**Kick-off: extending drop-leaf dining table**

Our customers furnish town houses and flats with period pieces. Several have asked for a table that stands against a wall on weekdays, seats six for a meal and takes more when guests come. We will offer an extending drop-leaf table in the French manner of the mid nineteenth century. Expect 60 a year.

What it has to do:

- Folded, it fits an alcove 1,450 mm long and 850 mm deep.
- With the leaves up, the top measures at least 1,100 mm each way.
- For guests it grows by at least 500 mm, with no step in the surface.
- It suits ordinary dining chairs: height 740 to 760 mm, with at least 610 mm clear under the frame for chair arms.
- The top carries 750 N anywhere inside the rectangle of the legs, closed or extended.
- A raised leaf carries 200 N at its edge without tipping the table.
- One person can move it away from the wall without lifting it. A foot that meets a door sill takes 200 N sideways.
- Two people extend it, each pulling with no more than 100 N.
- It weighs at most 65 kg with everything that belongs to it.
- For the stairs it reduces to a package at most 350 mm high, without tools.
- It lives in heated rooms, where wood moisture changes by about 5 points over a year. Nothing may split, jam or stand open.

The shop price is €5,500, so making it, hardware included, should cost no more than €2,800. We can't write off special tooling on this number.

We are a small cabinet shop with a spray booth, veneer press, steam-bending gear, lathe, bandsaws, planers, CNC router and a bench for hand work. Local firms do our metalwork, plating, upholstery, glass and stone. Cabinet hardware comes from the usual catalogues.

Please come back with a layout, the main sums and an honest list of what falls short.

---

**What the numbers ask for**

The folded depth and the open width set the leaves. I put the hinge lines 350 mm either side of the middle. The folded table is then 2 × (350 + 19) = 738 mm deep, and the open top is 1,290 × 1,220 mm.

Four loads size the structure:

- 750 N on the extended middle, all over one slide
- 200 N at a leaf's edge
- 200 N at a foot
- 5 points of moisture change

**Growing by 500 mm**

| Option | Result |
|---|---|
| Whole frame, only the top parts | At 1,600 mm long, 200 N at the edge tips with 108 Nm against about 143 Nm. A split frame carries its legs outward and has 70 Nm against about 295 Nm. |
| Split frame, single-stage slides | Even at the full 850 mm folded depth, bars of about 730 mm keep under 190 mm engaged after a 540 mm pull. |
| **Split frame, two-stage slides** | 612 mm bars open 664 mm and keep 280 mm engaged. |

The table splits parallel to the hinges, and each half rolls on its own two legs. A loose insert 560 mm wide fills the opening. Dowels stand 20 mm out of each edge, so it needs 600 mm to drop in.

Each slide has three beech bars side by side. Fixed bars of 34 mm belong to the halves, and a 44 mm middle bar floats between them. A cross tie joins the two middle bars. Bow-tie keys 140 mm long run in facing dovetail grooves, and butt together at full opening to form the stop.

With the insert in, the legs stand 575 mm from the middle, and their casters can trail 35 mm further out. The keys of a stage are 192 mm apart if both stages open equally, but only 140 mm if one opens fully. With the load at the middle and on the middle bar, a key then takes 375 N × 566/140 ≈ 1.52 kN, or about 2.1 kN if the end of one fixed bar takes it all. The middle bar sees 375 N × 0.610 m = 229 Nm, about 9 MPa. Clear beech breaks at over 100 MPa, so it carries that easily.

The bars run in 1 mm channels in the top. Their free lengths are therefore level with its underside, and an insert of the same 24 mm thickness lies flush.

**Holding up a leaf**

| Option | Result |
|---|---|
| Gate legs | Stand where diners' knees go, and add legs to make. |
| Swinging brackets | Hold one fixed height. 1 mm of wear at 155 mm reach drops the edge 1.7 mm. |
| **Pull-out wedges** | Drawing 4 mm further takes up 0.1 mm of wear. |

Two bars under each leaf climb a 1.5° floor and wedge against the top after 175 mm. That slope is far below the friction angle (about 11° at a friction of 0.2), so they stay put. They reach under 155 of the leaf's 260 mm.

I estimate up to 270 N on one bar. That gives 270 × 0.175 = 47 Nm at the rail, or 9 MPa beside the bar's track.

The leaf meets the top in a rule joint: a 12 mm quarter round under a 7 mm step, with a cove 0.8 mm larger in the leaf. The hinge pin lies at the curve's centre, so the gap stays even through the swing and the hinges stay hidden.

**Legs that come off by hand**

Glued legs would make a package 750 mm high. Each leg instead carries an M10 hanger bolt and screws into a steel plate let into a beech bearer. With the legs off, the hanging leaves set the height at 279 mm.

A 200 N knock at the floor gives 200 × 0.626 = 125 Nm. The 77 mm drum at the leg's head bears on the bearer, with a lever of about 30 mm to the bolt. The bolt therefore sees 4.2 kN, or 72 MPa on 58 mm²; even class 4.6 steel yields only at 240 MPa. The leg's upper necks see about 9 MPa, against about 100 MPa for clear walnut.

**Letting the wood move**

The top's grain runs along the hinges. Each half moves about 330 mm × 0.25 % × 5 = 4 mm across it. The top is screwed to the slide bars only 20 mm from the split, and buttons sliding in slots hold it elsewhere. The rail buttons have 3 mm of room outward, but the top there moves 265 mm × 0.25 % × 5 = 3.3 mm. It must therefore be fitted at middling moisture, to move half that each way. The aprons of the two halves never touch, so the top always closes. A cover strip hides the gap.

In the slides, 44 mm of beech lie between a fixed bar's screws and the middle bar's centre, and swell 44 × 0.4 % × 5 = 0.9 mm. The key tips have 1.2 mm of play.

**Thickness, cost and materials**

The panels cover about 2 m², so at 24 mm they weigh 30 kg. At 36 mm they would resist warping better, but would add 15 kg and take the table to about 71 kg. I stay at 24 mm.

Walnut goes only where it is seen. Beech does the hidden work: it is cheaper, hard and slides well when waxed. At 60 a year I use stock cutters and drilling jigs, with no moulds or dies.

| Pieces | Material | Process and what it asks |
|---|---|---|
| Top halves, leaves, insert | Walnut, edge-glued | Routed on both faces; recess corners to cutter radius |
| Aprons, end rails | Walnut | Sawn, routed; slots with round ends |
| Cover strips, leaf stops | Walnut | Sawn from lath; strips rebated and drilled |
| Legs | Walnut | Turned, drum first, then held by it |
| Bearers | Beech | Sawn, routed; round-ended pockets |
| Slide bars, keys | Beech | One dovetail cutter for grooves and flanks |
| Leaf supports, guides, buttons | Beech | Sawn, routed, drilled in jigs |
| Corner blocks, cross tie | Beech | Sawn to stock sections, drilled |
| Alignment pins, stop pegs | Beech | Turned from dowel rod |
| Leg plates | Mild steel S235 | Sawn from 25 × 10 flat, drilled, tapped, zinc plated |

Walnut is varnished and beech oiled. I buy the brass hinges, catches, knobs and cup casters, and the hanger bolts and wood screws.

**Building it face down**

1. Glue the pins into the tops. Screw on hinges and leaves.
2. Lay the supports in their guides and screw the guides down. Close the tops and fit the catches.
3. Glue two keys into each middle bar, thread on the fixed bars, then push in their keys dry and screw them. The slides can then be taken apart again.
4. Screw the slides to the tops beside the split, and the tie to the middle bars.
5. Glue up each half frame, add its strip, stops and leg plates, and screw it to the fixed bars. Fit the buttons.
6. Fit bolts and casters to the legs and screw the legs in. Fit out the insert.

**Check against the brief**

| Target | Verdict |
|---|---|
| Folded, 1,450 × 850 | Met: 1,290 × 738 mm |
| Open, 1,100 each way | Met: 1,290 × 1,220 mm |
| Six seats, more for guests | Met: 3.94 m of edge gives six people 656 mm each, against the usual 600 mm; with the insert, 5.06 m gives eight 632 mm |
| 500 mm longer, no step | Length met: 560 mm. Flush by layout; sag to be tested |
| Height; clearance | Met: 750 mm; 626 mm |
| 750 N inside the legs | Met by sums for the casters: right over a leg with the insert in, one takes 750 + 137 = 887 N against a 1,177 N rating. With the load at the insert's middle, over one slide, it takes about 510 N. The slide bars hold in bending by the sums above; their grooves at the keys are to be tested |
| 200 N on a leaf | Tipping met by sums: 200 × 0.350 = 70 Nm against 45 kg × 9.81 × 0.260 = 115 Nm. The top's hold against the bars' upward push is to be tested |
| One person moves it | To be tested; all four feet have swivel casters |
| 200 N at a foot | Met by sums for leg and bolt; the caster, the bolt's hold in the wood and the frame's joints are to be tested |
| 100 N to extend | To be tested: I estimate 50 N waxed, but dry bars can pass 100 N, so the running faces must be waxed and kept so |
| 65 kg | Met: 56 kg with the insert |
| 350 mm package, no tools | Met: 279 mm |
| 5 points of moisture | Met by sums for top and slides; when the top is driest, the stops may push a hanging leaf about 6 mm out of plumb. It then stands open, so the stops must go from 15 to 13 mm thick. The frame's cross-grain glue joints are to be tested |
| €2,800 | Not costed: timber, hardware and hours must be priced before release. Hidden beech, stock hardware and no tooling serve it |

Small casters with 32 mm wheels suit the period foot but not a person sitting over a leg: rated at 490 N, they fall about 400 N short. I therefore take cup casters with 50 mm wheels, rated at 120 kg each, and turn the legs 13 mm shorter at the foot. I buy the casters by that rating and turn the spigots to their cups. On an uneven floor two legs can share the table's own weight, and one caster then takes 750 + 275 = 1,025 N against 1,177 N.

Weak spots I accept:
- The slides have 1.2 mm of side play in each stage so that damp beech doesn't bind. I expect about 1 mm of sag from play and own weight, and about 3 mm more with the full load over one slide.
- The corner blocks' screws need a long or angled driver.
- The two rail buttons of each half are reached through holes in the bearer.
- The pins and pegs are turned, which costs more than plain cut dowel.

design.py (build123d, millimetres) builds the pieces and their assembly, and ends with product, the parts list, where each made piece names the folder of its shop programs. Its other words: bodies: what moves as one, the first standing still; joins: how the copies of a body hold; joints: a tree, each at 0 in the pose drawn; after: joints that move first; holds_by: the pair that keeps a setting, or hand, or load; stops: copies that meet at the end of a range; order: each copy with the way it comes from, and how far; show: about six seconds of the product at work; beside: lies by the product; carries: the load of its use; yearly: how many are made in a year; spec: the ratings, loads, sizes and flows of such a product; turn: leaves its place by turning. Part 1 of 2:

FILE: design.py
"""Extending oval drop-leaf table in walnut, on bobbin-turned legs and cup casters.

But for their slide bars the two halves are alike, turned 180 degrees about the middle; y is measured outward from the split.
"""
from math import asin, atan2, cos, degrees, hypot, pi, radians, sin, tan

from build123d import *


# Top: an oval of four arcs, with a cove and a round nose at the rim
HEIGHT, TOP_T = 750, 24
TOP_X, TOP_Y, END_R = 645, 610, 575
END_CENTRE = TOP_X - END_R
LEAF_R = (END_CENTRE**2 + TOP_Y**2 - END_R**2) / (2 * (TOP_Y - END_R))
RIM_W, NOSE_R, COVE_SLOPE = 17, 5, 25
UNDER = HEIGHT - TOP_T

# Insert for the drawn-out table, pinned and hooked to both halves; out of use it lies face down, away from the table
INSERT_W, INSERT_AWAY = 560, 1400

# Rule joint, centred on the hinge pin
HINGE_Y, PIVOT_Z, RULE_R, RULE_GAP = 350, 5, 12, 0.8
LEAF_CENTRE = TOP_Y - LEAF_R - HINGE_Y
STEP_GAP = 0.5  # lets the leaf lift past level while its supports are drawn out
LEAF_SWING = 90 + degrees(atan2(STEP_GAP, TOP_T - PIVOT_Z))

# Seats for stock 60 x 70 table hinges; the short flap's screws stand in one row, clear of the end rail
HINGE_W, SHORT_FLAP, LONG_FLAP, FLAP_T, FLAP_R = 60, 20, 50, 2, 4
BARREL_D, HINGE_PIN_D, KNUCKLE_W, KNUCKLE_GAP, HINGE_PLAY = 8, 4, 28, 0.5, 0.2
HINGE_COUNT, HINGE_PITCH = 4, 280
HINGE_XS = [(i - (HINGE_COUNT - 1) / 2) * HINGE_PITCH for i in range(HINGE_COUNT)]
SHORT_HOLES = [(-20, -13), (0, -13), (20, -13)]
LONG_HOLES = [(-20, 42), (0, 26), (20, 42)]
FLAP_Z = PIVOT_Z - BARREL_D / 2
RECESS_DEPTH = FLAP_Z + FLAP_T
FLAP_RELIEF = 1  # over the long flap, where it crosses the top's quarter round
BARREL_SLOT = BARREL_D + 1
BARREL_DEPTH = PIVOT_Z + BARREL_SLOT / 2

# Half frame: the rail and the bearer's tenon lie in one housing of each apron
FRAME_X, FRAME_Y, APRON_H, APRON_T, LAP, APRON_GAP = 480, 330, 100, 22, 8, 2
RAIL_L, REBATE = 2 * (FRAME_X - LAP), APRON_T - LAP
INNER_X, INNER_Y, FRAME_Z = FRAME_X - APRON_T, FRAME_Y - APRON_T, UNDER - APRON_H
STRIP_W, STRIP_T, STRIP_R, STRIP_RELIEF = 18, 8, 5, 1.5
STRIP_WEB, STRIP_SCREW_Z = STRIP_W / 2 - APRON_GAP, (25, 75)  # the strip's web is screwed to the right apron's end
BEARER_W, BEARER_T, BEARER_R = 130, 40, 6
BEARER_Y = FRAME_Y - LAP - BEARER_W / 2
STUB_W, STUB_R, SHOULDER_GAP, HOUSING_R = 70, 10, 1, 6  # a narrow tenon lets the bearer swell
STUB_Y = FRAME_Y - LAP - STUB_W
HOUSING_Y = STUB_Y - 2 * HOUSING_R
BLOCK_W, BLOCK_H, BLOCK_SCREW_Z = 30, APRON_H - BEARER_T, (20, 40)

# Legs
LEG_X, LEG_Y = 335, 295
BOBBINS, BOBBIN_Z, BOBBIN_PITCH, BOBBIN_D, BOBBIN_R = 6, 234, 36, 75, 7
NECK_D, NECK_R, NECK_OFFSET, DRUM_D = 47, 3.5, 14.5, 77

# Each leg screws by a stock M10 x 120 hanger bolt into a steel plate in the bearer, which draws its drum up tight
BOLT_D, BOLT_L, BOLT_OUT, BOLT_PITCH, BOLT_WOOD_PITCH = 10, 120, 39, 1.5, 4.5
PLATE_L, PLATE_W, PLATE_T, POCKET_W, POCKET_DEPTH = 50, 25, 10, 26, 12
PLATE_SCREW, PLATE_SCREW_XS = (4, 25), (-17, 17)  # two wood screws keep the plate over its hole while the leg is off

# Stock cup caster with a 35 mm (1 3/8 inch) tapered socket
CUP_Z, CUP_H, CUP_FLOOR, CUP_D, CUP_LIP = 45, 35, 3, (28, 38), 1.2
SOCKET_D = (24, 35)
SOCKET_Z = (CUP_Z + CUP_FLOOR, CUP_Z + CUP_H)
CUP_SCREW_Z, CUP_SCREW_R = 64, 16.5
WHEEL_D, WHEEL_W, TRAIL, AXLE_D, SWIVEL_D = 50, 18, 35, 6, 10
HUB_D, HUB_H, CHEEK_T, CASTER_PLAY = 24, 16, 4, 0.2
CUP_ANGLE, FORK_ANGLES = 55, (-75, 165, -75, -95)

# Extension slides, mirror images of each other: the front half has both outer bars and the rear half both inner ones
BAR_L, BAR_W, MIDDLE_W, BAR_GAP, BAR_RELIEF, RAMP = 612, 34, 44, 1.5, 1, 10
SLIDE_X, BAR_PITCH, BAR_H = LEG_X, (BAR_W + MIDDLE_W) / 2 + BAR_GAP, APRON_H - BEARER_T + BAR_RELIEF
BAR_XS, BAR_Z = (-SLIDE_X - BAR_PITCH, SLIDE_X - BAR_PITCH), UNDER + BAR_RELIEF - BAR_H / 2
PAD_Y = FRAME_Y - LAP - BEARER_W
GROOVE_W, GROOVE_DEPTH, GROOVE_ANGLE = 25, 10, 82
BAR_WEB, BAR_SCREW_X, TOP_SCREW_Y, BEARER_SCREW_YS = BAR_W - GROOVE_DEPTH, -GROOVE_DEPTH / 2, 20, (208, 242)
TIE_L, TIE_W, TIE_T, TIE_SCREW_PITCH = 730, 60, 18, 30
TIE_Z = FRAME_Z + BEARER_T + BAR_RELIEF - TIE_T

# The slides run in shallow channels of the top, so that they lie level with its underside and carry the insert flush
CHANNEL_W, CHANNEL_L, CHANNEL_R = 120, 318, 8

# Keys: a side push meets the flat tip before the flanks can wedge, and the tip's play lets the bars swell
KEY_L, KEY_FIT, KEY_PLAY, TIP_PLAY, KEY_SCREW_PITCH, KEY_SCREW_Z = 140, 0.1, 0.5, 1.2, 70, 3
KEY_Y, KEY_REACH, STAGE = (BAR_L - KEY_L) / 2, GROOVE_DEPTH + BAR_GAP / 2, BAR_L - 2 * KEY_L

# Alignment pins
PIN_XS, PIN_D, PIN_IN, PIN_OUT, PIN_TAPER, PIN_TIP, PIN_PLAY = (170, 510), 10, 22, 20, 12, 6, 0.4
PIN_HOLE_DEPTH, GLUE_PLAY, END_CHAMFER = 22, 0.1, 1

# Leaf supports: wedges that climb their notches as they are drawn out, until they bear on the top and hold the leaf level
SUPPORT_X, SUPPORT_W, SUPPORT_L, SUPPORT_PLAY, SUPPORT_STROKE, SUPPORT_ANGLE = 210, 25, 325, 0.5, 175, 1.5
SUPPORT_SLOPE, SUPPORT_RISE = tan(radians(SUPPORT_ANGLE)), SUPPORT_STROKE * sin(radians(SUPPORT_ANGLE))
NOTCH_W, NOTCH_H = SUPPORT_W + 2 * SUPPORT_PLAY, 40
NOSE_H = NOTCH_H - SUPPORT_RISE
TAIL_H = NOSE_H + SUPPORT_L * SUPPORT_SLOPE
GUIDE_Y, GUIDE_L, GUIDE_W, GUIDE_H, GUIDE_SCREW_PITCH = 185, 120, 60, 58, 66
PEG_Y, PEG_D, PEG_L, PEG_DROP, TRACK_W, TRACK_DROP = 205, 8, 18, 54, 9, 30
TRACK_END = FRAME_Y - PEG_Y + (TRACK_W - PEG_D + GLUE_PLAY) / 2  # meets the guide's peg when the support is home
KNOB_D, KNOB_H, KNOB_NECK = 16, 12, 7  # stock brass knob

# Leaf stops: low on the rail and between the hinges; they keep the hanging leaf plumb and take a knock on it
STOP_X, STOP_L, STOP_H, STOP_RISE = HINGE_PITCH, 60, 20, 2
STOP_T = HINGE_Y - PIVOT_Z - FRAME_Y

# Buttons, which let the top swell and shrink
BUTTON_L, BUTTON_W, BUTTON_T, TONGUE_L, TONGUE_T, BUTTON_GAP = 40, 30, 18, 10, 8, 3
HEEL_L, BUTTON_DRAW = 6, 1  # only the heel touches the top, so the screw draws the tongue tight in its slot
SLOT_L, SLOT_W, SLOT_DEPTH = 50, 10, 11
SLOT_DROP = BUTTON_T - TONGUE_T + SLOT_W / 2
RAIL_BUTTON_X, APRON_BUTTON_Y, ACCESS_D = 80, 110, 14
BUTTON_REACH = BUTTON_L / 2 + BUTTON_GAP
BUTTON_AT = [(-RAIL_BUTTON_X, INNER_Y - BUTTON_REACH, 90), (RAIL_BUTTON_X, INNER_Y - BUTTON_REACH, 90),
             (BUTTON_REACH - INNER_X, APRON_BUTTON_Y, 180), (INNER_X - BUTTON_REACH, APRON_BUTTON_Y, 0)]

# Stock table catches, which draw each joint of the top shut: a hook riveted stiffly on one plate, a stud on the other
CATCH_X, CATCH_Y, CATCH_FREE, CATCH_PLATE, CATCH_SCREW_PITCH = 425, 25, 20, (44, 20, 2), 30
CATCH_POST_D, CATCH_W, CATCH_T, CATCH_L, CATCH_PLAY, CATCH_CAM, CATCH_GRIP = 6, 16, 3, 52, 1, 7, 18
CATCH_SWING = degrees(asin((INNER_X - CATCH_X - CATCH_W / 2) / CATCH_L))
CATCH_HOLES = [(side * CATCH_SCREW_PITCH / 2, 0) for side in (-1, 1)]

# Countersunk wood screws (diameter, length), with their pilot and clearance drills
HINGE_SCREW, SHORT_SCREW, KEY_SCREW, BLOCK_SCREW, LONG_SCREW, CUP_SCREW = (4, 16), (4, 35), (4, 40), (4, 45), (5, 75), (3, 12)
PILOT, CLEAR = {3: 2.1, 4: 2.8, 5: 3.5, 10: 7}, {3: 3.2, 4: 4.5, 5: 5.5, 10: 11}
GUIDE_SCREW_AT = [(a * SUPPORT_X + b * GUIDE_SCREW_PITCH / 2, GUIDE_Y) for a in (-1, 1) for b in (-1, 1)]
TOP_SCREW_AT = [(side * (x + BAR_SCREW_X), TOP_SCREW_Y) for x in BAR_XS for side in (1, -1)]  # every top and bearer is drilled for both outer and inner bars
BEARER_SCREW_AT = [(x, y) for x, _ in TOP_SCREW_AT for y in BEARER_SCREW_YS]
PLATE_SCREW_AT = [(side * LEG_X + x, LEG_Y) for side in (-1, 1) for x in PLATE_SCREW_XS]
CATCH_SCREW_AT = [(side * CATCH_X + x, CATCH_Y) for side in (-1, 1) for x, _ in CATCH_HOLES]
RAIL_SCREW_AT = [(side * (INNER_X - BLOCK_W / 2), BEARER_T + z) for side, z in zip((-1, 1), BLOCK_SCREW_Z)]
TIE_SCREW_AT = [(a * SLIDE_X, b * TIE_SCREW_PITCH / 2) for a in (-1, 1) for b in (-1, 1)]

# The leg from the cup upward: height, diameter there, and radius of the bead (+) or cove (-)
TURNING = [
    (SOCKET_Z[0], SOCKET_D[0], 0), (SOCKET_Z[1], SOCKET_D[1], 0), (85, 37, -6),
    (99, 74, 5.5), (106, 65, -1.5), (108, 65, 0.5), (122, 36, -12), (128, 39, -16),  # foot
    (170, 76, 37), (203, 45, -2), (208, 55, 2), (215.5, 44, -4),  # lower ball and collar
    *[row for i in range(BOBBINS) for z in [BOBBIN_Z + i * BOBBIN_PITCH]
      for row in ((z - NECK_OFFSET, NECK_D, -NECK_R), (z, BOBBIN_D, BOBBIN_R), (z + NECK_OFFSET, NECK_D, -NECK_R))],
    (436, 49, -5), (444.5, 64, 2), (449.5, 51, -2), (479, 77, 35), (515, 55, -14), (523, 56, -1.5),  # collar and upper ball
    (528, 77, 2), (534, 67, -1.5), (536, 66, 0.5), (546, 50, -7),  # lower ring
    (560, 77, 3.5), (565.5, 65, -1.5), (568, 64, 0.5), (576, 51, -6),  # upper ring
    (584, 62, 0.5), (586, 62.5, -1.5), (592, DRUM_D, 4), (FRAME_Z, DRUM_D, 0)]  # drum

BASE = (Align.CENTER, Align.CENTER, Align.MIN)
HUNG = (Align.CENTER, Align.CENTER, Align.MAX)


def facing(at, normal):
    """A place on a face whose outward normal is given."""
    return Plane(at, z_dir=normal).location


def pilot_depth(screw, through):
    """A pilot hole ends 1 beyond the tip of a screw that has passed through so much."""
    return screw[1] - through + 1


def pilots(places, screw, through):
    with Locations(*places):
        Cylinder(PILOT[screw[0]] / 2, pilot_depth(screw, through), align=HUNG, mode=Mode.SUBTRACT)


def countersunk(places, screw, through):
    d = screw[0]
    with Locations(*places):
        Cylinder(CLEAR[d] / 2, through, align=HUNG, mode=Mode.SUBTRACT)
        Cone(0, d, d, align=HUNG, mode=Mode.SUBTRACT)


def from_below(points, z=0):
    return [facing((x, y, z), (0, 0, -1)) for x, y, *_ in points]


def in_halves(places):
    """Each place in the front half, then in the rear half."""
    return [Rot(0, 0, turn) * place for turn in (180, 0) for place in places]


def at_hinges(holes, y=0):
    return [(x + dx, y + dy) for x in HINGE_XS for dx, dy in holes]


def rim_line(radius):
    """The moulding's section, from the underside round the nose and up the cove."""
    with BuildLine() as line:
        nose = CenterArc((radius - NOSE_R, NOSE_R), NOSE_R, -90, 180 - COVE_SLOPE)
        TangentArc(nose @ 1, (radius - RIM_W, TOP_T), tangent=nose % 1)
    return line.line


def rim_section(radius):
    with BuildSketch() as section:
        with BuildLine():
            add(rim_line(radius))
            Polyline((radius - RIM_W, TOP_T), (0, TOP_T), (0, 0), (radius - NOSE_R, 0))
        make_face()
    return section.sketch


def hinge_recesses(y):
    with BuildSketch() as recesses:
        with Locations(*at_hinges([(0, (LONG_FLAP - SHORT_FLAP) / 2)], y)):
            RectangleRounded(HINGE_W + 2 * HINGE_PLAY, SHORT_FLAP + LONG_FLAP + 2 * HINGE_PLAY, FLAP_R)
    return recesses.sketch


def pin_places(sides):
    return [facing((side * x, 0, TOP_T / 2), (0, -1, 0)) for side in sides for x in PIN_XS]


def on_insert(places):
    """Places at a top half's split edge, on each long edge of the insert."""
    return in_halves([Pos(0, -INSERT_W / 2) * place for place in places])


def make_top_half():
    """Edge-glued boards, grain along the hinges. Origin: middle of the split edge, underside."""
    with BuildPart() as top:
        with BuildSketch(Plane.XZ):
            with Locations((END_CENTRE, 0)):
                add(rim_section(END_R))
        revolve(axis=Axis((END_CENTRE, 0, 0), (0, 0, 1)), revolution_arc=90)
        Box(END_CENTRE, END_R, TOP_T, align=Align.MIN)
        mirror(about=Plane.YZ)
        with BuildSketch(Plane.YZ):
            with BuildLine():
                ease = CenterArc((HINGE_Y + RULE_R - PIVOT_Z, PIVOT_Z), PIVOT_Z, -90, 90)
                rule = CenterArc((HINGE_Y, PIVOT_Z), RULE_R, 0, 90)
                Polyline(rule @ 1, (HINGE_Y, TOP_T), (TOP_Y, TOP_T), (TOP_Y, 0), ease @ 0)
            make_face()
        extrude(amount=TOP_X, both=True, mode=Mode.SUBTRACT)
        extrude(hinge_recesses(HINGE_Y), RECESS_DEPTH, mode=Mode.SUBTRACT)
        with BuildSketch():
            with Locations(*at_hinges([(0, HINGE_Y)])):
                SlotCenterToCenter(HINGE_W, BARREL_SLOT)
        extrude(amount=BARREL_DEPTH, mode=Mode.SUBTRACT)
        with Locations(*at_hinges([(0, HINGE_Y + RULE_R)])):
            Box(HINGE_W + 2 * HINGE_PLAY, 2 * RULE_R, RECESS_DEPTH + FLAP_RELIEF, align=BASE, mode=Mode.SUBTRACT)
        with BuildSketch():
            with Locations((-SLIDE_X, 0), (SLIDE_X, 0)):
                RectangleRounded(CHANNEL_W, 2 * CHANNEL_L, CHANNEL_R)
        extrude(amount=BAR_RELIEF, mode=Mode.SUBTRACT)
        pilots(from_below(at_hinges(SHORT_HOLES, HINGE_Y), RECESS_DEPTH), HINGE_SCREW, FLAP_T)
        pilots(from_below(GUIDE_SCREW_AT + TOP_SCREW_AT), LONG_SCREW, GUIDE_H)
        pilots(from_below(BUTTON_AT), SHORT_SCREW, BUTTON_T)
        pilots(from_below(CATCH_SCREW_AT), HINGE_SCREW, CATCH_PLATE[2])
        with Locations(*pin_places((-1, 1))):
            Hole(PIN_D / 2, PIN_HOLE_DEPTH)
    return top.part


def make_insert():
    """Edge-glued boards, grain along the split. Origin: middle of the underside."""
    with BuildPart() as insert:
        with BuildSketch(Plane.XZ):
            add(rim_section(TOP_X))
        extrude(amount=INSERT_W / 2, both=True)
        mirror(about=Plane.YZ)
        pilots(on_insert(from_below(CATCH_SCREW_AT)), HINGE_SCREW, CATCH_PLATE[2])
        with Locations(*on_insert(pin_places((-1, 1)))):
            Hole(PIN_D / 2, PIN_HOLE_DEPTH)
    return insert.part


def make_drop_leaf():
    """Edge-glued boards. Origin: underside, below the middle of the hinge line, with the leaf level."""
    with BuildPart() as leaf:
        with BuildSketch(Plane.XZ.offset(-LEAF_CENTRE)):
            add(rim_section(LEAF_R))
        revolve(axis=Axis((0, LEAF_CENTRE, 0), (0, 0, 1)), revolution_arc=180)
        split(bisect_by=Plane.XZ.offset(-STEP_GAP), keep=Keep.BOTTOM)
        with BuildSketch(Plane.YZ):
            with Locations((0, PIVOT_Z)):
                Circle(RULE_R + RULE_GAP)
                Rectangle(2 * (RULE_R + RULE_GAP), TOP_T, align=(Align.CENTER, Align.MAX))
        extrude(amount=TOP_X, both=True, mode=Mode.SUBTRACT)
        extrude(hinge_recesses(0), RECESS_DEPTH, mode=Mode.SUBTRACT)
        pilots(from_below(at_hinges(LONG_HOLES), RECESS_DEPTH), HINGE_SCREW, FLAP_T)
    return leaf.part


def strip_screw_places(x, y):
    return [facing((x, y, z), (0, -1, 0)) for z in STRIP_SCREW_Z]


def side_apron(start, screw_z):
    """Origin: inner face, lower edge, at the split."""
    with BuildPart() as apron:
        with Locations((0, start, 0)):
            Box(APRON_T, FRAME_Y - start, APRON_H, align=Align.MIN)
        with BuildSketch(Plane.YZ) as housing:
            Polygon((HOUSING_Y, 0), (FRAME_Y, 0), (FRAME_Y, APRON_H), (INNER_Y, APRON_H), (INNER_Y, BEARER_T), (HOUSING_Y, BEARER_T), align=None)
            fillet(housing.vertices().group_by(Axis.X)[0].sort_by(Axis.Y)[-1], HOUSING_R)
        extrude(amount=REBATE, mode=Mode.SUBTRACT)
        with BuildSketch(Plane.YZ):
            with Locations((APRON_BUTTON_Y, APRON_H - SLOT_DROP)):
                SlotOverall(SLOT_L, SLOT_W)
        extrude(amount=SLOT_DEPTH, mode=Mode.SUBTRACT)
        pilots([facing((0, INNER_Y - BLOCK_W / 2, BEARER_T + screw_z), (-1, 0, 0))], BLOCK_SCREW, BLOCK_W)
    return apron.part


def make_right_apron():
    with BuildPart() as apron:
        add(side_apron(STRIP_W / 2, BLOCK_SCREW_Z[0]))
        pilots(strip_screw_places(APRON_T / 2, STRIP_W / 2), SHORT_SCREW, STRIP_WEB)
    return apron.part


def make_left_apron():
    return mirror(side_apron(APRON_GAP, BLOCK_SCREW_Z[1]), Plane.YZ)


def notch_depth(y):
    """The floor that a leaf support climbs, below the top."""
    return NOTCH_H + (FRAME_Y - y) * SUPPORT_SLOPE


def notch(start, length):
    """The room for a leaf support, from so far out from the split. Origin: middle of its upper inner edge."""
    with BuildPart() as room:
        with BuildSketch(Plane.YZ):
            Polygon((0, 0), (0, -notch_depth(start)), (length, -notch_depth(start + length)), (length, 0), align=None)
        extrude(amount=NOTCH_W / 2, both=True)
    return room.part


def make_end_rail():
    """Origin: middle of the inner face, lower edge."""
    with BuildPart() as rail:
        Box(RAIL_L, APRON_T, APRON_H, align=(Align.CENTER, Align.MIN, Align.MIN))
        Box(RAIL_L, REBATE, BEARER_T, align=(Align.CENTER, Align.MIN, Align.MIN), mode=Mode.SUBTRACT)
        room = notch(INNER_Y, APRON_T)
        with Locations((-SUPPORT_X, 0, APRON_H), (SUPPORT_X, 0, APRON_H)):
            add(room, mode=Mode.SUBTRACT)
        with BuildSketch(Plane.XZ):
            with Locations((-RAIL_BUTTON_X, APRON_H - SLOT_DROP), (RAIL_BUTTON_X, APRON_H - SLOT_DROP)):
                SlotOverall(SLOT_L, SLOT_W)
        extrude(amount=-SLOT_DEPTH, mode=Mode.SUBTRACT)
        pilots([facing((x, 0, z), (0, -1, 0)) for x, z in RAIL_SCREW_AT], BLOCK_SCREW, BLOCK_W)
    return rail.part

def make_bearer():
    """Origin: middle of the underside. The small holes let a screwdriver reach the buttons."""
    with BuildPart() as bearer:
        Box(RAIL_L, BEARER_W, BEARER_T, align=BASE)
        fillet(bearer.edges().filter_by(Axis.X).group_by(Axis.Z)[-1].sort_by(Axis.Y)[0], BEARER_R)
        with BuildSketch():
            with Locations(*[(side * (INNER_X - SHOULDER_GAP + BEARER_W / 2), STUB_Y - BEARER_Y - BEARER_W / 2) for side in (-1, 1)]):
                RectangleRounded(BEARER_W, BEARER_W, STUB_R)
        extrude(amount=BEARER_T, mode=Mode.SUBTRACT)
        with BuildSketch(Plane.XY.offset(BEARER_T)):
            with Locations((-LEG_X, LEG_Y - BEARER_Y), (LEG_X, LEG_Y - BEARER_Y)):
                SlotCenterToCenter(PLATE_L, POCKET_W)
        extrude(amount=-POCKET_DEPTH, mode=Mode.SUBTRACT)
        with Locations((0, -BEARER_Y, 0)):
            with Locations((-LEG_X, LEG_Y), (LEG_X, LEG_Y)):
                Hole(CLEAR[BOLT_D] / 2)
            with Locations(*[(x, y) for x, y, _ in BUTTON_AT[:2]]):
                Hole(ACCESS_D / 2)
            countersunk(from_below(BEARER_SCREW_AT), LONG_SCREW, BEARER_T)
            pilots([Pos(x, y, BEARER_T - POCKET_DEPTH) for x, y in PLATE_SCREW_AT], PLATE_SCREW, PLATE_T)
    return bearer.part


def plate_screw_places():
    return [Pos(x, 0, PLATE_T) for x in PLATE_SCREW_XS]


def make_leg_plate():
    """Flat bar, tapped M10 and screwed down in its pocket."""
    with BuildPart() as plate:
        Box(PLATE_L, PLATE_W, PLATE_T, align=BASE)
        Hole(BOLT_D / 2)
        countersunk(plate_screw_places(), PLATE_SCREW, PLATE_T)
    return plate.part


def make_corner_block():
    """One screw goes into the apron, the other into the rail."""
    with BuildPart() as block:
        Box(BLOCK_W, BLOCK_W, BLOCK_H, align=BASE)
        countersunk(block_screw_places(), BLOCK_SCREW, BLOCK_W)
    return block.part


def block_screw_places():
    return [facing((-BLOCK_W / 2, 0, BLOCK_SCREW_Z[0]), (-1, 0, 0)), facing((0, -BLOCK_W / 2, BLOCK_SCREW_Z[1]), (0, -1, 0))]


def make_cover_strip():
    """Origin: on the aprons' outer face, lower end. It is rebated to lap the left apron with room to spare."""
    with BuildPart() as strip:
        with BuildSketch() as section:
            with Locations((-APRON_T, -STRIP_W / 2)):
                Rectangle(APRON_T + STRIP_T, STRIP_W, align=Align.MIN)
                Rectangle(APRON_T + STRIP_RELIEF, STRIP_W - STRIP_WEB, align=Align.MIN, mode=Mode.SUBTRACT)
            fillet(section.vertices().group_by(Axis.X)[-1], STRIP_R)
        extrude(amount=APRON_H - STRIP_RELIEF)
        countersunk(strip_screw_places(-APRON_T / 2, APRON_GAP), SHORT_SCREW, STRIP_WEB)
    return strip.part


def turned_line():
    """The leg's outline as (radius, height): the beads and coves of TURNING, joined by their common tangents."""
    circles = [(Vector(d / 2 - r, z), r) for z, d, r in TURNING]
    flanks = []
    for (a, ra), (b, rb) in zip(circles, circles[1:]):
        lean = atan2((b - a).Y, (b - a).X) - asin((rb - ra) / (b - a).length) - pi / 2
        normal = Vector(cos(lean), sin(lean))
        flanks.append((a + normal * ra, b + normal * rb))
    with BuildLine() as line:
        flank = Line(*flanks[0])
        for start, end in flanks[1:]:
            if (start - flank @ 1).length > 0.001:
                TangentArc(flank @ 1, start, tangent=flank % 1)
            flank = Line(start, end)
    return line.line


def cup_screw_places():
    return [facing((side * CUP_SCREW_R, 0, CUP_SCREW_Z), (side, 0, 0)) for side in (-1, 1)]


def make_leg():
    """Origin: on the floor under the leg. The spigot fits the caster's socket."""
    with BuildPart() as leg:
        with BuildSketch(Plane.XZ):
            with BuildLine():
                add(turned_line())
                Polyline((DRUM_D / 2, FRAME_Z), (0, FRAME_Z), (0, SOCKET_Z[0]), (SOCKET_D[0] / 2, SOCKET_Z[0]))
            make_face()
        revolve(axis=Axis.Z)
        pilots([Pos(0, 0, FRAME_Z)], (BOLT_D, BOLT_L), BOLT_OUT)
        pilots(cup_screw_places(), CUP_SCREW, 0)
    return leg.part


def dovetail(side, width):
    """Section of a slide bar's groove, in its +x or -x face."""
    mouth = GROOVE_W / 2 - GROOVE_DEPTH / tan(radians(GROOVE_ANGLE))
    face, floor = side * width / 2, side * (width / 2 - GROOVE_DEPTH)
    return Polygon((face, -side * mouth), (face, side * mouth), (floor, side * GROOVE_W / 2), (floor, -side * GROOVE_W / 2), align=None)


def fixed_bar_outline():
    """Side view as (y, z): pads bear on its own top half and bearer, the rest runs clear."""
    end, high = BAR_L / 2, BAR_H / 2
    return [(-end, 2 * BAR_RELIEF - high), (PAD_Y - RAMP, 2 * BAR_RELIEF - high), (PAD_Y, -high), (end, -high),
            (end, high), (RAMP, high), (0, high - BAR_RELIEF), (-end, high - BAR_RELIEF)]


def key_screw_places(side, x, y):
    """They stand above the middle, so that a key goes in one way only."""
    return [facing((-side * x, y + end * KEY_SCREW_PITCH / 2, KEY_SCREW_Z), (-side, 0, 0)) for end in (-1, 1)]


def top_screw_place(side):
    return from_below([(side * BAR_SCREW_X, TOP_SCREW_Y)], 2 * BAR_RELIEF - BAR_H / 2)


def bearer_screw_places(side, below=0):
    return from_below([(side * BAR_SCREW_X, y) for y in BEARER_SCREW_YS], -BAR_H / 2 - below)


def make_fixed_bar():
    with BuildPart() as bar:
        with BuildSketch(Plane.YZ):
            Polygon(*fixed_bar_outline(), align=None)
        extrude(amount=BAR_W / 2, both=True)
        with BuildSketch(Plane.XZ):
            dovetail(1, BAR_W)
        extrude(amount=BAR_L / 2, both=True, mode=Mode.SUBTRACT)
        countersunk(top_screw_place(1), LONG_SCREW, BAR_H)
        countersunk(key_screw_places(1, BAR_W / 2, -KEY_Y), KEY_SCREW, BAR_WEB)
        pilots(bearer_screw_places(1), LONG_SCREW, BEARER_T)
    return bar.part


def make_mirrored_bar():
    return mirror(make_fixed_bar(), Plane.YZ)


def make_middle_bar():
    with BuildPart() as bar:
        Box(MIDDLE_W, BAR_L, BAR_H - 2 * BAR_RELIEF)
        with BuildSketch(Plane.XZ):
            dovetail(1, MIDDLE_W)
            dovetail(-1, MIDDLE_W)
        extrude(amount=BAR_L / 2, both=True, mode=Mode.SUBTRACT)
        pilots(from_below([(0, side * TIE_SCREW_PITCH / 2) for side in (-1, 1)], BAR_RELIEF - BAR_H / 2), SHORT_SCREW, TIE_T)
    return bar.part


def key_flank(x, play):
    """A flank's distance from the key's middle, so far from its waist."""
    return GROOVE_W / 2 - play - (KEY_REACH - abs(x)) / tan(radians(GROOVE_ANGLE))


def make_slide_key():
    """The -x side is fixed, the +x side runs. It rests on its lower flank, and its upper one has the play, where it can't make the open table sag."""
    tip = KEY_REACH - TIP_PLAY
    upper = [(x, key_flank(x, play)) for x, play in ((tip, KEY_PLAY), (0, KEY_PLAY), (0, KEY_FIT), (-KEY_REACH, KEY_FIT))]
    lower = [(x, -key_flank(x, KEY_FIT)) for x in (-KEY_REACH, 0, tip)]
    with BuildPart() as key:
        with BuildSketch(Plane.XZ):
            Polygon(*upper, *lower, align=None)
        extrude(amount=KEY_L / 2, both=True)
        pilots(key_screw_places(1, KEY_REACH, 0), KEY_SCREW, BAR_WEB)
    return key.part


def make_cross_tie():
    with BuildPart() as tie:
        Box(TIE_L, TIE_W, TIE_T, align=BASE)
        countersunk(from_below(TIE_SCREW_AT), SHORT_SCREW, TIE_T)
    return tie.part


def knob_place():
    return facing((0, 0, -NOSE_H / 2), (0, 1, 0))


def make_leaf_support():
    """Origin: upper edge of the nose."""
    with BuildPart() as support:
        with BuildSketch(Plane.YZ):
            Polygon((0, 0), (-SUPPORT_L, 0), (-SUPPORT_L, -TAIL_H), (0, -NOSE_H), align=None)
        extrude(amount=SUPPORT_W / 2, both=True)
        with BuildSketch(Plane.XY.offset(-TRACK_DROP)):
            SlotCenterPoint((0, -SUPPORT_L), (0, -TRACK_END), TRACK_W)
        extrude(amount=-TAIL_H, mode=Mode.SUBTRACT)
        pilots([knob_place()], HINGE_SCREW, 0)
    return support.part


def make_support_guide():
    with BuildPart() as guide:
        Box(GUIDE_L, GUIDE_W, GUIDE_H, align=HUNG)
        add(Pos(0, -GUIDE_W / 2) * notch(GUIDE_Y - GUIDE_W / 2, GUIDE_W), mode=Mode.SUBTRACT)
        with Locations((0, PEG_Y - GUIDE_Y)):
            Hole(PEG_D / 2, PEG_DROP)
        countersunk(from_below([(side * GUIDE_SCREW_PITCH / 2, 0) for side in (-1, 1)], -GUIDE_H), LONG_SCREW, GUIDE_H)
    return guide.part


def make_leaf_stop():
    """Origin: middle of the glued face's lower edge."""
    with BuildPart() as stop:
        Box(STOP_L, STOP_T, STOP_H, align=(Align.CENTER, Align.MIN, Align.MIN))
    return stop.part


def make_stop_peg():
    with BuildPart() as peg:
        Cylinder((PEG_D - GLUE_PLAY) / 2, PEG_L, align=BASE)
        chamfer(peg.edges().group_by(Axis.Z)[-1], END_CHAMFER)
    return peg.part


def pin_outline():
    """As (radius, z), from the tip to the glued end; z = 0 is the split."""
    glued, free = (PIN_D - GLUE_PLAY) / 2, (PIN_D - PIN_PLAY) / 2
    return [(PIN_TIP / 2, PIN_OUT), (free, PIN_OUT - PIN_TAPER), (free, 0), (glued, -1), (glued, -PIN_IN)]


def make_alignment_pin():
    with BuildPart() as pin:
        with BuildSketch(Plane.XZ):
            Polygon((0, PIN_OUT), *pin_outline(), (0, -PIN_IN), align=None)
        revolve(axis=Axis.Z)
    return pin.part


def make_button():
    """Origin: on the screw, upper face. The tongue points along +x."""
    with BuildPart() as button:
        Box(BUTTON_L, BUTTON_W, BUTTON_T, align=HUNG)
        with Locations(((BUTTON_L + TONGUE_L) / 2, 0, -BUTTON_T)):
            Box(TONGUE_L, BUTTON_W, TONGUE_T, align=BASE)
        with Locations((HEEL_L, 0, 0)):
            Box(BUTTON_L, BUTTON_W, BUTTON_DRAW, align=HUNG, mode=Mode.SUBTRACT)
        countersunk(from_below([(0, 0)], -BUTTON_T), SHORT_SCREW, BUTTON_T)
    return button.part


# Bought parts


def hinge_flap(length, holes, knuckles):
    """One flap, reaching so far along y from the pin; knuckles are (x, width)."""
    side, radius = (1 if length > 0 else -1), BARREL_D / 2
    with BuildPart() as flap:
        with BuildSketch(Plane.XY.offset(-radius)) as plate:
            with Locations((0, (length + side * (radius + KNUCKLE_GAP)) / 2)):
                Rectangle(HINGE_W, abs(length) - radius - KNUCKLE_GAP)
            fillet(plate.vertices().group_by(Axis.Y)[-1 if side > 0 else 0], FLAP_R)
            for x, width in knuckles:
                with Locations((x, side * radius)):
                    Rectangle(width, BARREL_D)
        extrude(amount=FLAP_T)
        for x, width in knuckles:
            with Locations((x, 0, 0)):
                Cylinder(radius, width, rotation=(0, 90, 0))
        countersunk(from_below(holes, -radius), HINGE_SCREW, FLAP_T)
    return flap.part


def make_short_flap():
    width = (HINGE_W - KNUCKLE_W) / 2 - HINGE_PLAY
    with BuildPart() as flap:
        add(hinge_flap(-SHORT_FLAP, SHORT_HOLES, [(side * (HINGE_W - width) / 2, width) for side in (-1, 1)]))
        Cylinder(HINGE_PIN_D / 2 - 0.05, HINGE_W, rotation=(0, 90, 0))
    return flap.part


def make_long_flap():
    with BuildPart() as flap:
        add(hinge_flap(LONG_FLAP, LONG_HOLES, [(0, KNUCKLE_W)]))
        Cylinder(HINGE_PIN_D / 2, HINGE_W, rotation=(0, 90, 0), mode=Mode.SUBTRACT)
    return flap.part


def make_caster_cup():
    """With the swivel pin, riveted over under the fork's hub. Origin: on the floor."""
    hub_z = CUP_Z - HUB_H
    with BuildPart() as cup:
        with Locations((0, 0, CUP_Z)):
            Cone(CUP_D[0] / 2, CUP_D[1] / 2, CUP_H, align=BASE)
            Cylinder(SWIVEL_D / 2 - 0.05, HUB_H + CASTER_PLAY, align=HUNG)
        with Locations((0, 0, hub_z - CASTER_PLAY)):
            Cylinder(SWIVEL_D / 2 + 1.5, 1, align=HUNG)
        with Locations((0, 0, SOCKET_Z[1] - CUP_LIP)):
            Torus(CUP_D[1] / 2 - 0.5, CUP_LIP)
        with Locations((0, 0, SOCKET_Z[0])):
            Cone(SOCKET_D[0] / 2, SOCKET_D[1] / 2, CUP_H - CUP_FLOOR, align=BASE, mode=Mode.SUBTRACT)
        countersunk(cup_screw_places(), CUP_SCREW, CUP_FLOOR)
        with Locations(*cup_screw_places()):
            Cylinder(CUP_SCREW[0], 1, align=BASE, mode=Mode.SUBTRACT)
    return cup.part


def make_caster_fork():
    """Hub, two swept cheeks and the axle; it trails along +x."""
    axle, hub_z, gap = (TRAIL, WHEEL_D / 2), CUP_Z - HUB_H, WHEEL_W + 2 * CASTER_PLAY
    with BuildPart() as fork:
        with BuildSketch(Plane.XZ):
            with BuildLine():
                eye = CenterArc(axle, AXLE_D, -150, 180)
                back = TangentArc(eye @ 1, (HUB_D / 2, CUP_Z - 2), tangent=eye % 1)
                Polyline(back @ 1, (0, CUP_Z - 2), (0, hub_z + 1), (HUB_D / 2, hub_z + 1))
                RadiusArc((HUB_D / 2, hub_z + 1), eye @ 0, HUB_H)
            make_face()
        extrude(amount=gap / 2 + CHEEK_T, both=True)
        with Locations((0, 0, hub_z)):
            Cylinder(HUB_D / 2, HUB_H, align=BASE)
        Hole(SWIVEL_D / 2)
        with Locations(Pos(TRAIL, 0, WHEEL_D / 2) * Rot(90, 0, 0)):
            Cylinder(WHEEL_D / 2 + 1.5, gap, mode=Mode.SUBTRACT)
            Cylinder(AXLE_D / 2 - 0.05, gap + 2 * CHEEK_T + 2)
    return fork.part


def make_caster_wheel():
    with BuildPart() as wheel:
        Cylinder(WHEEL_D / 2, WHEEL_W)
        fillet(wheel.edges().filter_by(GeomType.CIRCLE), 2)
        with BuildSketch(Plane.XY.offset(WHEEL_W / 2 - 1), Plane.YX.offset(WHEEL_W / 2 - 1)):
            Circle(WHEEL_D / 2 - 3.5)
            Circle(AXLE_D, mode=Mode.SUBTRACT)
        extrude(amount=1, mode=Mode.SUBTRACT)
        Hole(AXLE_D / 2)
    return wheel.part


def make_catch_plate():
    """A plate with a headed post. Origin: on the post, upper face."""
    thick, neck = CATCH_PLATE[2], CATCH_T + 2 * CATCH_PLAY
    with BuildPart() as plate:
        Box(*CATCH_PLATE, align=HUNG)
        fillet(plate.edges().filter_by(Axis.Z), FLAP_R)
        Cylinder(CATCH_POST_D / 2 - 0.05, thick + neck, align=HUNG)
        with Locations((0, 0, -thick - neck)):
            Cylinder(0.75 * CATCH_POST_D, thick, align=HUNG)
        countersunk(from_below(CATCH_HOLES, -thick), HINGE_SCREW, thick)
    return plate.part


def make_catch_hook():
    """Origin: on its pivot, at the plate's face. The mouth opens toward -x; its arc is off centre, so it draws the stud in."""
    span, mouth = 2 * CATCH_Y, CATCH_POST_D + 2 * CATCH_PLAY
    with BuildPart() as hook:
        with BuildSketch(Plane.XY.offset(-CATCH_PLAY)):
            with Locations((0, -CATCH_L / 2)):
                SlotCenterToCenter(CATCH_L, CATCH_W, rotation=90)
            SlotArc(CenterArc((-CATCH_CAM, 0), hypot(CATCH_CAM, span) - CATCH_PLAY, degrees(atan2(-span, CATCH_CAM)), -CATCH_FREE), mouth, mode=Mode.SUBTRACT)
        extrude(amount=-CATCH_T)
        with Locations((0, 0, -HINGE_PLAY / 2)):
            Cylinder(CATCH_POST_D, CATCH_T + 2 * CATCH_PLAY - HINGE_PLAY, align=HUNG)
        with Locations((0, -CATCH_Y, -CATCH_PLAY)):
            Cylinder(CATCH_W / 4, CATCH_GRIP, align=HUNG)
        Hole(CATCH_POST_D / 2)
    return hook.part


def make_knob():
    """Origin: on its seat; its shank is a wood screw."""
    shank, length = HINGE_SCREW
    with BuildPart() as knob:
        with Locations((0, 0, KNOB_H)):
            Cylinder(KNOB_D / 2, KNOB_H / 2, align=HUNG)
        fillet(knob.edges().filter_by(GeomType.CIRCLE), KNOB_H / 5)
        Cone(KNOB_D / 3, KNOB_NECK / 2, KNOB_H / 2, align=BASE)
        Cylinder(shank / 2, length, align=HUNG)
    return knob.part


def make_hanger_bolt():
    """Origin: where it leaves the leg; the wood thread points down."""
    with BuildPart() as bolt:
        with Locations((0, 0, BOLT_OUT)):
            Cylinder(BOLT_D / 2, BOLT_L, align=HUNG)
        chamfer(bolt.edges().group_by(Axis.Z)[0], BOLT_D / 4)
    return bolt.part


def make_screw(d, length):
    with BuildPart() as screw:
        with BuildSketch(Plane.XZ):
            Polygon((0, 0), (0, -length), (0.04 * d, -length), (d / 2, 1.2 * d - length), (d / 2, -d / 2), (d, 0), align=None)
        revolve(axis=Axis.Z)
    return screw.part


HANGING = Pos(0, HINGE_Y, UNDER + PIVOT_Z) * Rot(-90, 0, 0)
LEGS = [Pos(x, y) for x, y in ((LEG_X, -LEG_Y), (-LEG_X, -LEG_Y), (-LEG_X, LEG_Y), (LEG_X, LEG_Y))]
PLATES = [leg * Pos(0, 0, FRAME_Z + BEARER_T - POCKET_DEPTH) for leg in LEGS]
CUPS = [leg * Rot(0, 0, CUP_ANGLE) for leg in LEGS]
FORKS = [leg * Rot(0, 0, angle) for leg, angle in zip(LEGS, FORK_ANGLES)]
WHEELS = [fork * Pos(TRAIL, 0, WHEEL_D / 2) * Rot(90, 0, 0) for fork in FORKS]
BLOCKS = [Pos(BLOCK_W / 2 - INNER_X, INNER_Y - BLOCK_W / 2, FRAME_Z + BEARER_T) * Rot(0, 0, 90),
          Pos(INNER_X - BLOCK_W / 2, INNER_Y - BLOCK_W / 2, FRAME_Z + BEARER_T)]
SUPPORTS = in_halves([Pos(side * SUPPORT_X, FRAME_Y, UNDER - SUPPORT_RISE) for side in (-1, 1)])
STRIPS = in_halves([Pos(FRAME_X, 0, FRAME_Z)])
INSERT = Pos(-INSERT_AWAY, 0, TOP_T) * Rot(180, 0, 90)
EDGES = in_halves([Pos(0, 0, UNDER)]) + [INSERT * at for at in on_insert([Pos()])]
CATCHES = [edge * Pos(CATCH_X, CATCH_Y) for edge in EDGES]
BARS = [(Rot(0, 0, turn) * Pos(side * x, 0, BAR_Z), side) for turn, x in zip((180, 0), BAR_XS) for side in (1, -1)]
# Keys 1 to 4 go in last and dry, and are screwed to the fixed bars, so the slides can be taken apart; 5 to 8 are glued in the bare middle bars
KEYS = [bar * Pos(side * (BAR_W + BAR_GAP) / 2, end * KEY_Y) * Rot(0, 0, 90 + 90 * side * end) for end in (-1, 1) for bar, side in BARS]

if __name__ == "__main__":
    top, leaf, insert, rail, bearer = make_top_half(), make_drop_leaf(), make_insert(), make_end_rail(), make_bearer()

    left, right, block, strip = make_left_apron(), make_right_apron(), make_corner_block(), make_cover_strip()
    leg, plate, bolt, knob = make_leg(), make_leg_plate(), make_hanger_bolt(), make_knob()
    fixed, mirrored, middle, key, pin = make_fixed_bar(), make_mirrored_bar(), make_middle_bar(), make_slide_key(), make_alignment_pin()
    support, guide, peg, stop, button = make_leaf_support(), make_support_guide(), make_stop_peg(), make_leaf_stop(), make_button()
    short_flap, long_flap, catch_plate, catch_hook = make_short_flap(), make_long_flap(), make_catch_plate(), make_catch_hook()
    cup, fork, wheel = make_caster_cup(), make_caster_fork(), make_caster_wheel()
    hinge_screw, short_screw, key_screw, block_screw, long_screw, cup_screw, plate_screw = (
        make_screw(*size) for size in (HINGE_SCREW, SHORT_SCREW, KEY_SCREW, BLOCK_SCREW, LONG_SCREW, CUP_SCREW, PLATE_SCREW))
    assembly = Compound(children=[
        *[at * top for at in in_halves([Pos(0, 0, UNDER)])],  # Top half
        *[at * leaf for at in in_halves([HANGING * Pos(0, 0, -PIVOT_Z)])],  # Drop leaf
        INSERT * insert,  # Insert-1
        *[at * left for at in in_halves([Pos(-INNER_X, 0, FRAME_Z)])],  # Left apron
        *[at * right for at in in_halves([Pos(INNER_X, 0, FRAME_Z)])],  # Right apron
        *[at * rail for at in in_halves([Pos(0, INNER_Y, FRAME_Z)])],  # End rail
        *[at * bearer for at in in_halves([Pos(0, BEARER_Y, FRAME_Z)])],  # Bearer
        *[at * block for at in in_halves(BLOCKS)],  # Corner block
        *[at * strip for at in STRIPS],  # Cover strip
        *[at * leg for at in CUPS],  # Leg
        *[at * plate for at in PLATES],  # Leg plate
        *[at * Pos(0, 0, FRAME_Z) * bolt for at in LEGS],  # Hanger bolt
        *[at * fixed for at, side in BARS if side > 0],  # Fixed bar
        *[at * mirrored for at, side in BARS if side < 0],  # Mirrored bar
        *[Pos(side * SLIDE_X, 0, BAR_Z) * middle for side in (1, -1)],  # Middle bar
        *[at * key for at in KEYS],  # Slide key
        Pos(0, 0, TIE_Z) * make_cross_tie(),  # Cross tie-1
        *[edge * at * pin for edge in EDGES for at in pin_places([1])],  # Alignment pin
        *[at * support for at in SUPPORTS],  # Leaf support
        *[at * knob_place() * knob for at in SUPPORTS],  # Support knob
        *[at * peg for at in in_halves([Pos(side * SUPPORT_X, PEG_Y, UNDER - PEG_DROP) for side in (-1, 1)])],  # Stop peg
        *[at * guide for at in in_halves([Pos(side * SUPPORT_X, GUIDE_Y, UNDER) for side in (-1, 1)])],  # Support guide
        *[at * stop for at in in_halves([Pos(side * STOP_X, FRAME_Y, FRAME_Z + STOP_RISE) for side in (-1, 1)])],  # Leaf stop
        *[at * button for at in in_halves([Pos(x, y, UNDER) * Rot(0, 0, turn) for x, y, turn in BUTTON_AT])],  # Button
        *[at * short_flap for at in in_halves([Pos(x, HINGE_Y, UNDER + PIVOT_Z) for x in HINGE_XS])],  # Hinge short flap
        *[at * long_flap for at in in_halves([HANGING * Pos(x, 0) for x in HINGE_XS])],  # Hinge long flap
        *[at * catch_plate for at in CATCHES],  # Catch plate
        *[at * Pos(0, 0, -CATCH_PLATE[2]) * catch_hook for at in CATCHES],  # Catch hook
        *[edge * Pos(-CATCH_X, CATCH_Y) * catch_plate for edge in EDGES],  # Catch keeper
        *[at * cup for at in CUPS],  # Caster cup
        *[at * fork for at in FORKS],  # Caster fork
        *[at * wheel for at in WHEELS],  # Caster wheel
        *[at * hinge_screw for at in in_halves(from_below(at_hinges(SHORT_HOLES, HINGE_Y), UNDER + FLAP_Z))],  # Hinge screw
        *[at * hinge_screw for at in in_halves([HANGING * at for at in from_below(at_hinges(LONG_HOLES), -BARREL_D / 2)])],  # Leaf screw
        *[edge * at * hinge_screw for edge in EDGES for at in from_below(CATCH_SCREW_AT, -CATCH_PLATE[2])],  # Catch screw
        *[at * long_screw for at in in_halves(from_below(GUIDE_SCREW_AT, UNDER - GUIDE_H))],  # Guide screw
        *[bar * at * long_screw for bar, side in BARS for at in top_screw_place(side)],  # Top screw
        *[bar * at * long_screw for bar, side in BARS for at in bearer_screw_places(side, BEARER_T)],  # Bearer screw
        *[bar * at * key_screw for bar, side in BARS for at in key_screw_places(side, BAR_W / 2, -KEY_Y)],  # Key screw
        *[at * short_screw for at in in_halves(from_below(BUTTON_AT, UNDER - BUTTON_T))],  # Button screw
        *[at * short_screw for at in from_below(TIE_SCREW_AT, TIE_Z)],  # Tie screw
        *[at * place * short_screw for at in STRIPS for place in strip_screw_places(-APRON_T / 2, APRON_GAP)],  # Strip screw
        *[at * place * block_screw for at in in_halves(BLOCKS) for place in block_screw_places()],  # Block screw
        *[at * place * cup_screw for at in CUPS for place in cup_screw_places()],  # Caster screw
        *[at * place * plate_screw for at in PLATES for place in plate_screw_places()],  # Plate screw
    ])

# Top halves, leaves and insert are each drawn as one solid, without the glue lines of their boards
# Arrises are drawn sharp but are eased by sanding, and the running faces are waxed after assembly
MADE = {"walnut": ["Top half", "Drop leaf", "Insert", "Left apron", "Right apron", "End rail", "Cover strip", "Leaf stop", "Leg"],
        "beech": ["Bearer", "Corner block", "Fixed bar", "Mirrored bar", "Middle bar", "Slide key", "Cross tie", "Alignment pin", "Leaf support", "Stop peg",
                  "Support guide", "Button"]}
HINGE = {"bought": "table hinge 60 x 70, rule joint", "material": "brass", "finish": "brass"}
CATCH = {"bought": "table catch, friction-riveted hook on its plate", "material": "brass", "finish": "brass"}
CASTER = {"bought": "swivel cup caster, 35 socket, 50 wheel, 120 kg", "material": "brass", "finish": "#4a4136 paint"}
SCREWS = {"Hinge screw": HINGE_SCREW, "Leaf screw": HINGE_SCREW, "Catch screw": HINGE_SCREW, "Guide screw": LONG_SCREW, "Top screw": LONG_SCREW, "Bearer screw": LONG_SCREW,
          "Button screw": SHORT_SCREW, "Tie screw": SHORT_SCREW, "Strip screw": SHORT_SCREW, "Key screw": KEY_SCREW, "Block screw": BLOCK_SCREW, "Plate screw": PLATE_SCREW}
HALVES, OUTWARD = ("front", "rear"), (-1, 1)
UP, DOWN = [0, 0, 1], [0, 0, -1]


def copies(name, count, group=0):
    """The names of one group (a half, a caster) of so many copies."""
    return [f"{name}-{group * count + i + 1}" for i in range(count)]


def half_copies(h):
    counts = {"Top half": 1, "Left apron": 1, "Right apron": 1, "End rail": 1, "Bearer": 1, "Corner block": 2, "Cover strip": 1, "Leaf stop": 2,
              "Leg": 2, "Leg plate": 2, "Hanger bolt": 2, "Fixed bar": 1, "Mirrored bar": 1, "Slide key": 2, "Alignment pin": 2, "Support guide": 2, "Stop peg": 2,
              "Button": 4, "Hinge short flap": 4, "Caster cup": 2, "Hinge screw": 12, "Guide screw": 4, "Top screw": 2, "Bearer screw": 4, "Key screw": 4,
              "Button screw": 4, "Strip screw": 2, "Block screw": 4, "Caster screw": 4, "Catch plate": 1, "Catch keeper": 1, "Catch screw": 4, "Plate screw": 4}
    return [copy for name, count in counts.items() for copy in copies(name, count, h)]


def glued_in_half(h):
    left, right, rail, bearer = (f"{name}-{h + 1}" for name in ("Left apron", "Right apron", "End rail", "Bearer"))
    pairs = [(rail, bearer), *[(apron, other) for apron in (left, right) for other in (rail, bearer)]]
    pairs += [(block, other) for block, apron in zip(copies("Corner block", 2, h), (left, right)) for other in (apron, rail)]
    pairs += [(stop, rail) for stop in copies("Leaf stop", 2, h)]
    pairs += [(pin, f"Top half-{h + 1}") for pin in copies("Alignment pin", 2, h)] + [(pin, "Insert-1") for pin in copies("Alignment pin", 2, h + 2)]
    pairs += zip(copies("Slide key", 2, h + 2), copies("Middle bar", 2))
    pairs += zip(copies("Stop peg", 2, h), copies("Support guide", 2, h))
    return [[*pair, "glue"] for pair in pairs]


def put(names, way, travel):
    return {"put": names if isinstance(names, list) else [names], "from": list(way), "travel": travel}


def support_steps(i):
    return [{"put": [f"Support guide-{i + 1}"]}, put(f"Stop peg-{i + 1}", UP, 60), put(f"Leaf support-{i + 1}", UP, 60),
            put(f"Support knob-{i + 1}", (0, OUTWARD[i // 2], 0), 25)]


def top_steps(h):
    n, s = h + 1, OUTWARD[h]
    hinges = [put([f"Hinge short flap-{i}", f"Hinge long flap-{i}"], DOWN, 20) for i in range(4 * h + 1, 4 * h + 5)]
    supports = [step for i in (2 * h, 2 * h + 1) for step in ({"group": f"support {i + 1}", "steps": support_steps(i)}, put(f"@support {i + 1}", DOWN, 280))]
    return [{"put": [f"Top half-{n}"]}, put(copies("Alignment pin", 2, h), (0, -s, 0), 30), *hinges, put(copies("Hinge screw", 12, h), DOWN, 25),
            put(f"Drop leaf-{n}", (0, s, 0), 40), put(copies("Leaf screw", 12, h), (0, -s, 0), 25), *supports, put(copies("Guide screw", 4, h), DOWN, 80)]


def slide_steps(i):
    bar, s = (("Fixed bar", 1), ("Mirrored bar", -1))[i]
    return [{"put": [f"Middle bar-{i + 1}"]}, put(f"Slide key-{5 + i}", (0, -1, 0), 150), put(f"Slide key-{7 + i}", (0, 1, 0), 150),
            put(f"{bar}-1", (0, -1, 0), 620), put(f"{bar}-2", (0, 1, 0), 620), put(f"Slide key-{1 + i}", (0, 1, 0), 150), put(f"Slide key-{3 + i}", (0, -1, 0), 150),
            put(copies("Key screw", 2, i), (s, 0, 0), 45), put(copies("Key screw", 2, i + 2), (-s, 0, 0), 45)]


def insert_steps():
    return [{"put": ["Insert-1"]}, *[put(copies("Alignment pin", 2, i), -EDGES[i].y_axis.direction, 30) for i in (2, 3)], put(copies("Catch keeper", 2, 1), UP, 20),
            *[put([f"Catch plate-{n}", f"Catch hook-{n}"], UP, 20) for n in (3, 4)], put(copies("Catch screw", 8, 1), UP, 25)]


def frame_steps(h):
    n, s = h + 1, OUTWARD[h]
    screws = copies("Block screw", 4, h)
    return [{"put": [f"Bearer-{n}"]}, put(f"End rail-{n}", (0, s, 0), 30), put(f"Left apron-{n}", (-s, 0, 0), 30), put(f"Right apron-{n}", (s, 0, 0), 30),
            put(copies("Corner block", 2, h), UP, 70), put([screws[0], screws[3]], (0, -s, 0), 50), put(screws[1], (s, 0, 0), 50), put(screws[2], (-s, 0, 0), 50),
            put(f"Cover strip-{n}", (0, -s, 0), 15), put(copies("Strip screw", 2, h), (0, -s, 0), 40), put(copies("Leaf stop", 2, h), (0, s, 0), 20),
            put(copies("Leg plate", 2, h), UP, 80), put(copies("Plate screw", 4, h), UP, 90)]


def button_steps(h):
    s, buttons = OUTWARD[h], copies("Button", 4, h)
    ways = [[0, -s * BEARER_W, 0], [0, -s * BEARER_W, 0], [s * TONGUE_L, 0, 0], [-s * TONGUE_L, 0, 0]]
    return [*[{"put": [button], "path": [way, [0, 0, -APRON_H]]} for button, way in zip(buttons, ways)], put(copies("Button screw", 4, h), DOWN, 40)]


def leg_steps(i):
    way, screws = Vector(1, 0, 0).rotate(Axis.Z, CUP_ANGLE), copies("Caster screw", 2, i)
    return [{"put": [f"Leg-{i + 1}"]}, put(f"Hanger bolt-{i + 1}", UP, 90), put([f"Caster {part}-{i + 1}" for part in ("cup", "fork", "wheel")], DOWN, 40),
            put(screws[0], -way, 20), put(screws[1], way, 20)]


def drawn_out(stage, trail, strokes):
    """The rear half rolls on its casters, which swing round to trail."""
    return {"first stage": stage, "second stage": stage, **{f"swivel {i + 1}": trail - FORK_ANGLES[i] for i in (2, 3)},
            **{f"wheel {i + 1}": degrees(strokes * 2 * STAGE / (WHEEL_D / 2)) for i in (2, 3)}}


UNHOOKED = {f"{half} catch": CATCH_FREE for half in HALVES}
SUPPORT_NAMES = [f"support {i + 1}" for i in range(4)]
product = {
    "name": "Extending drop-leaf table",
    "yearly": 60,
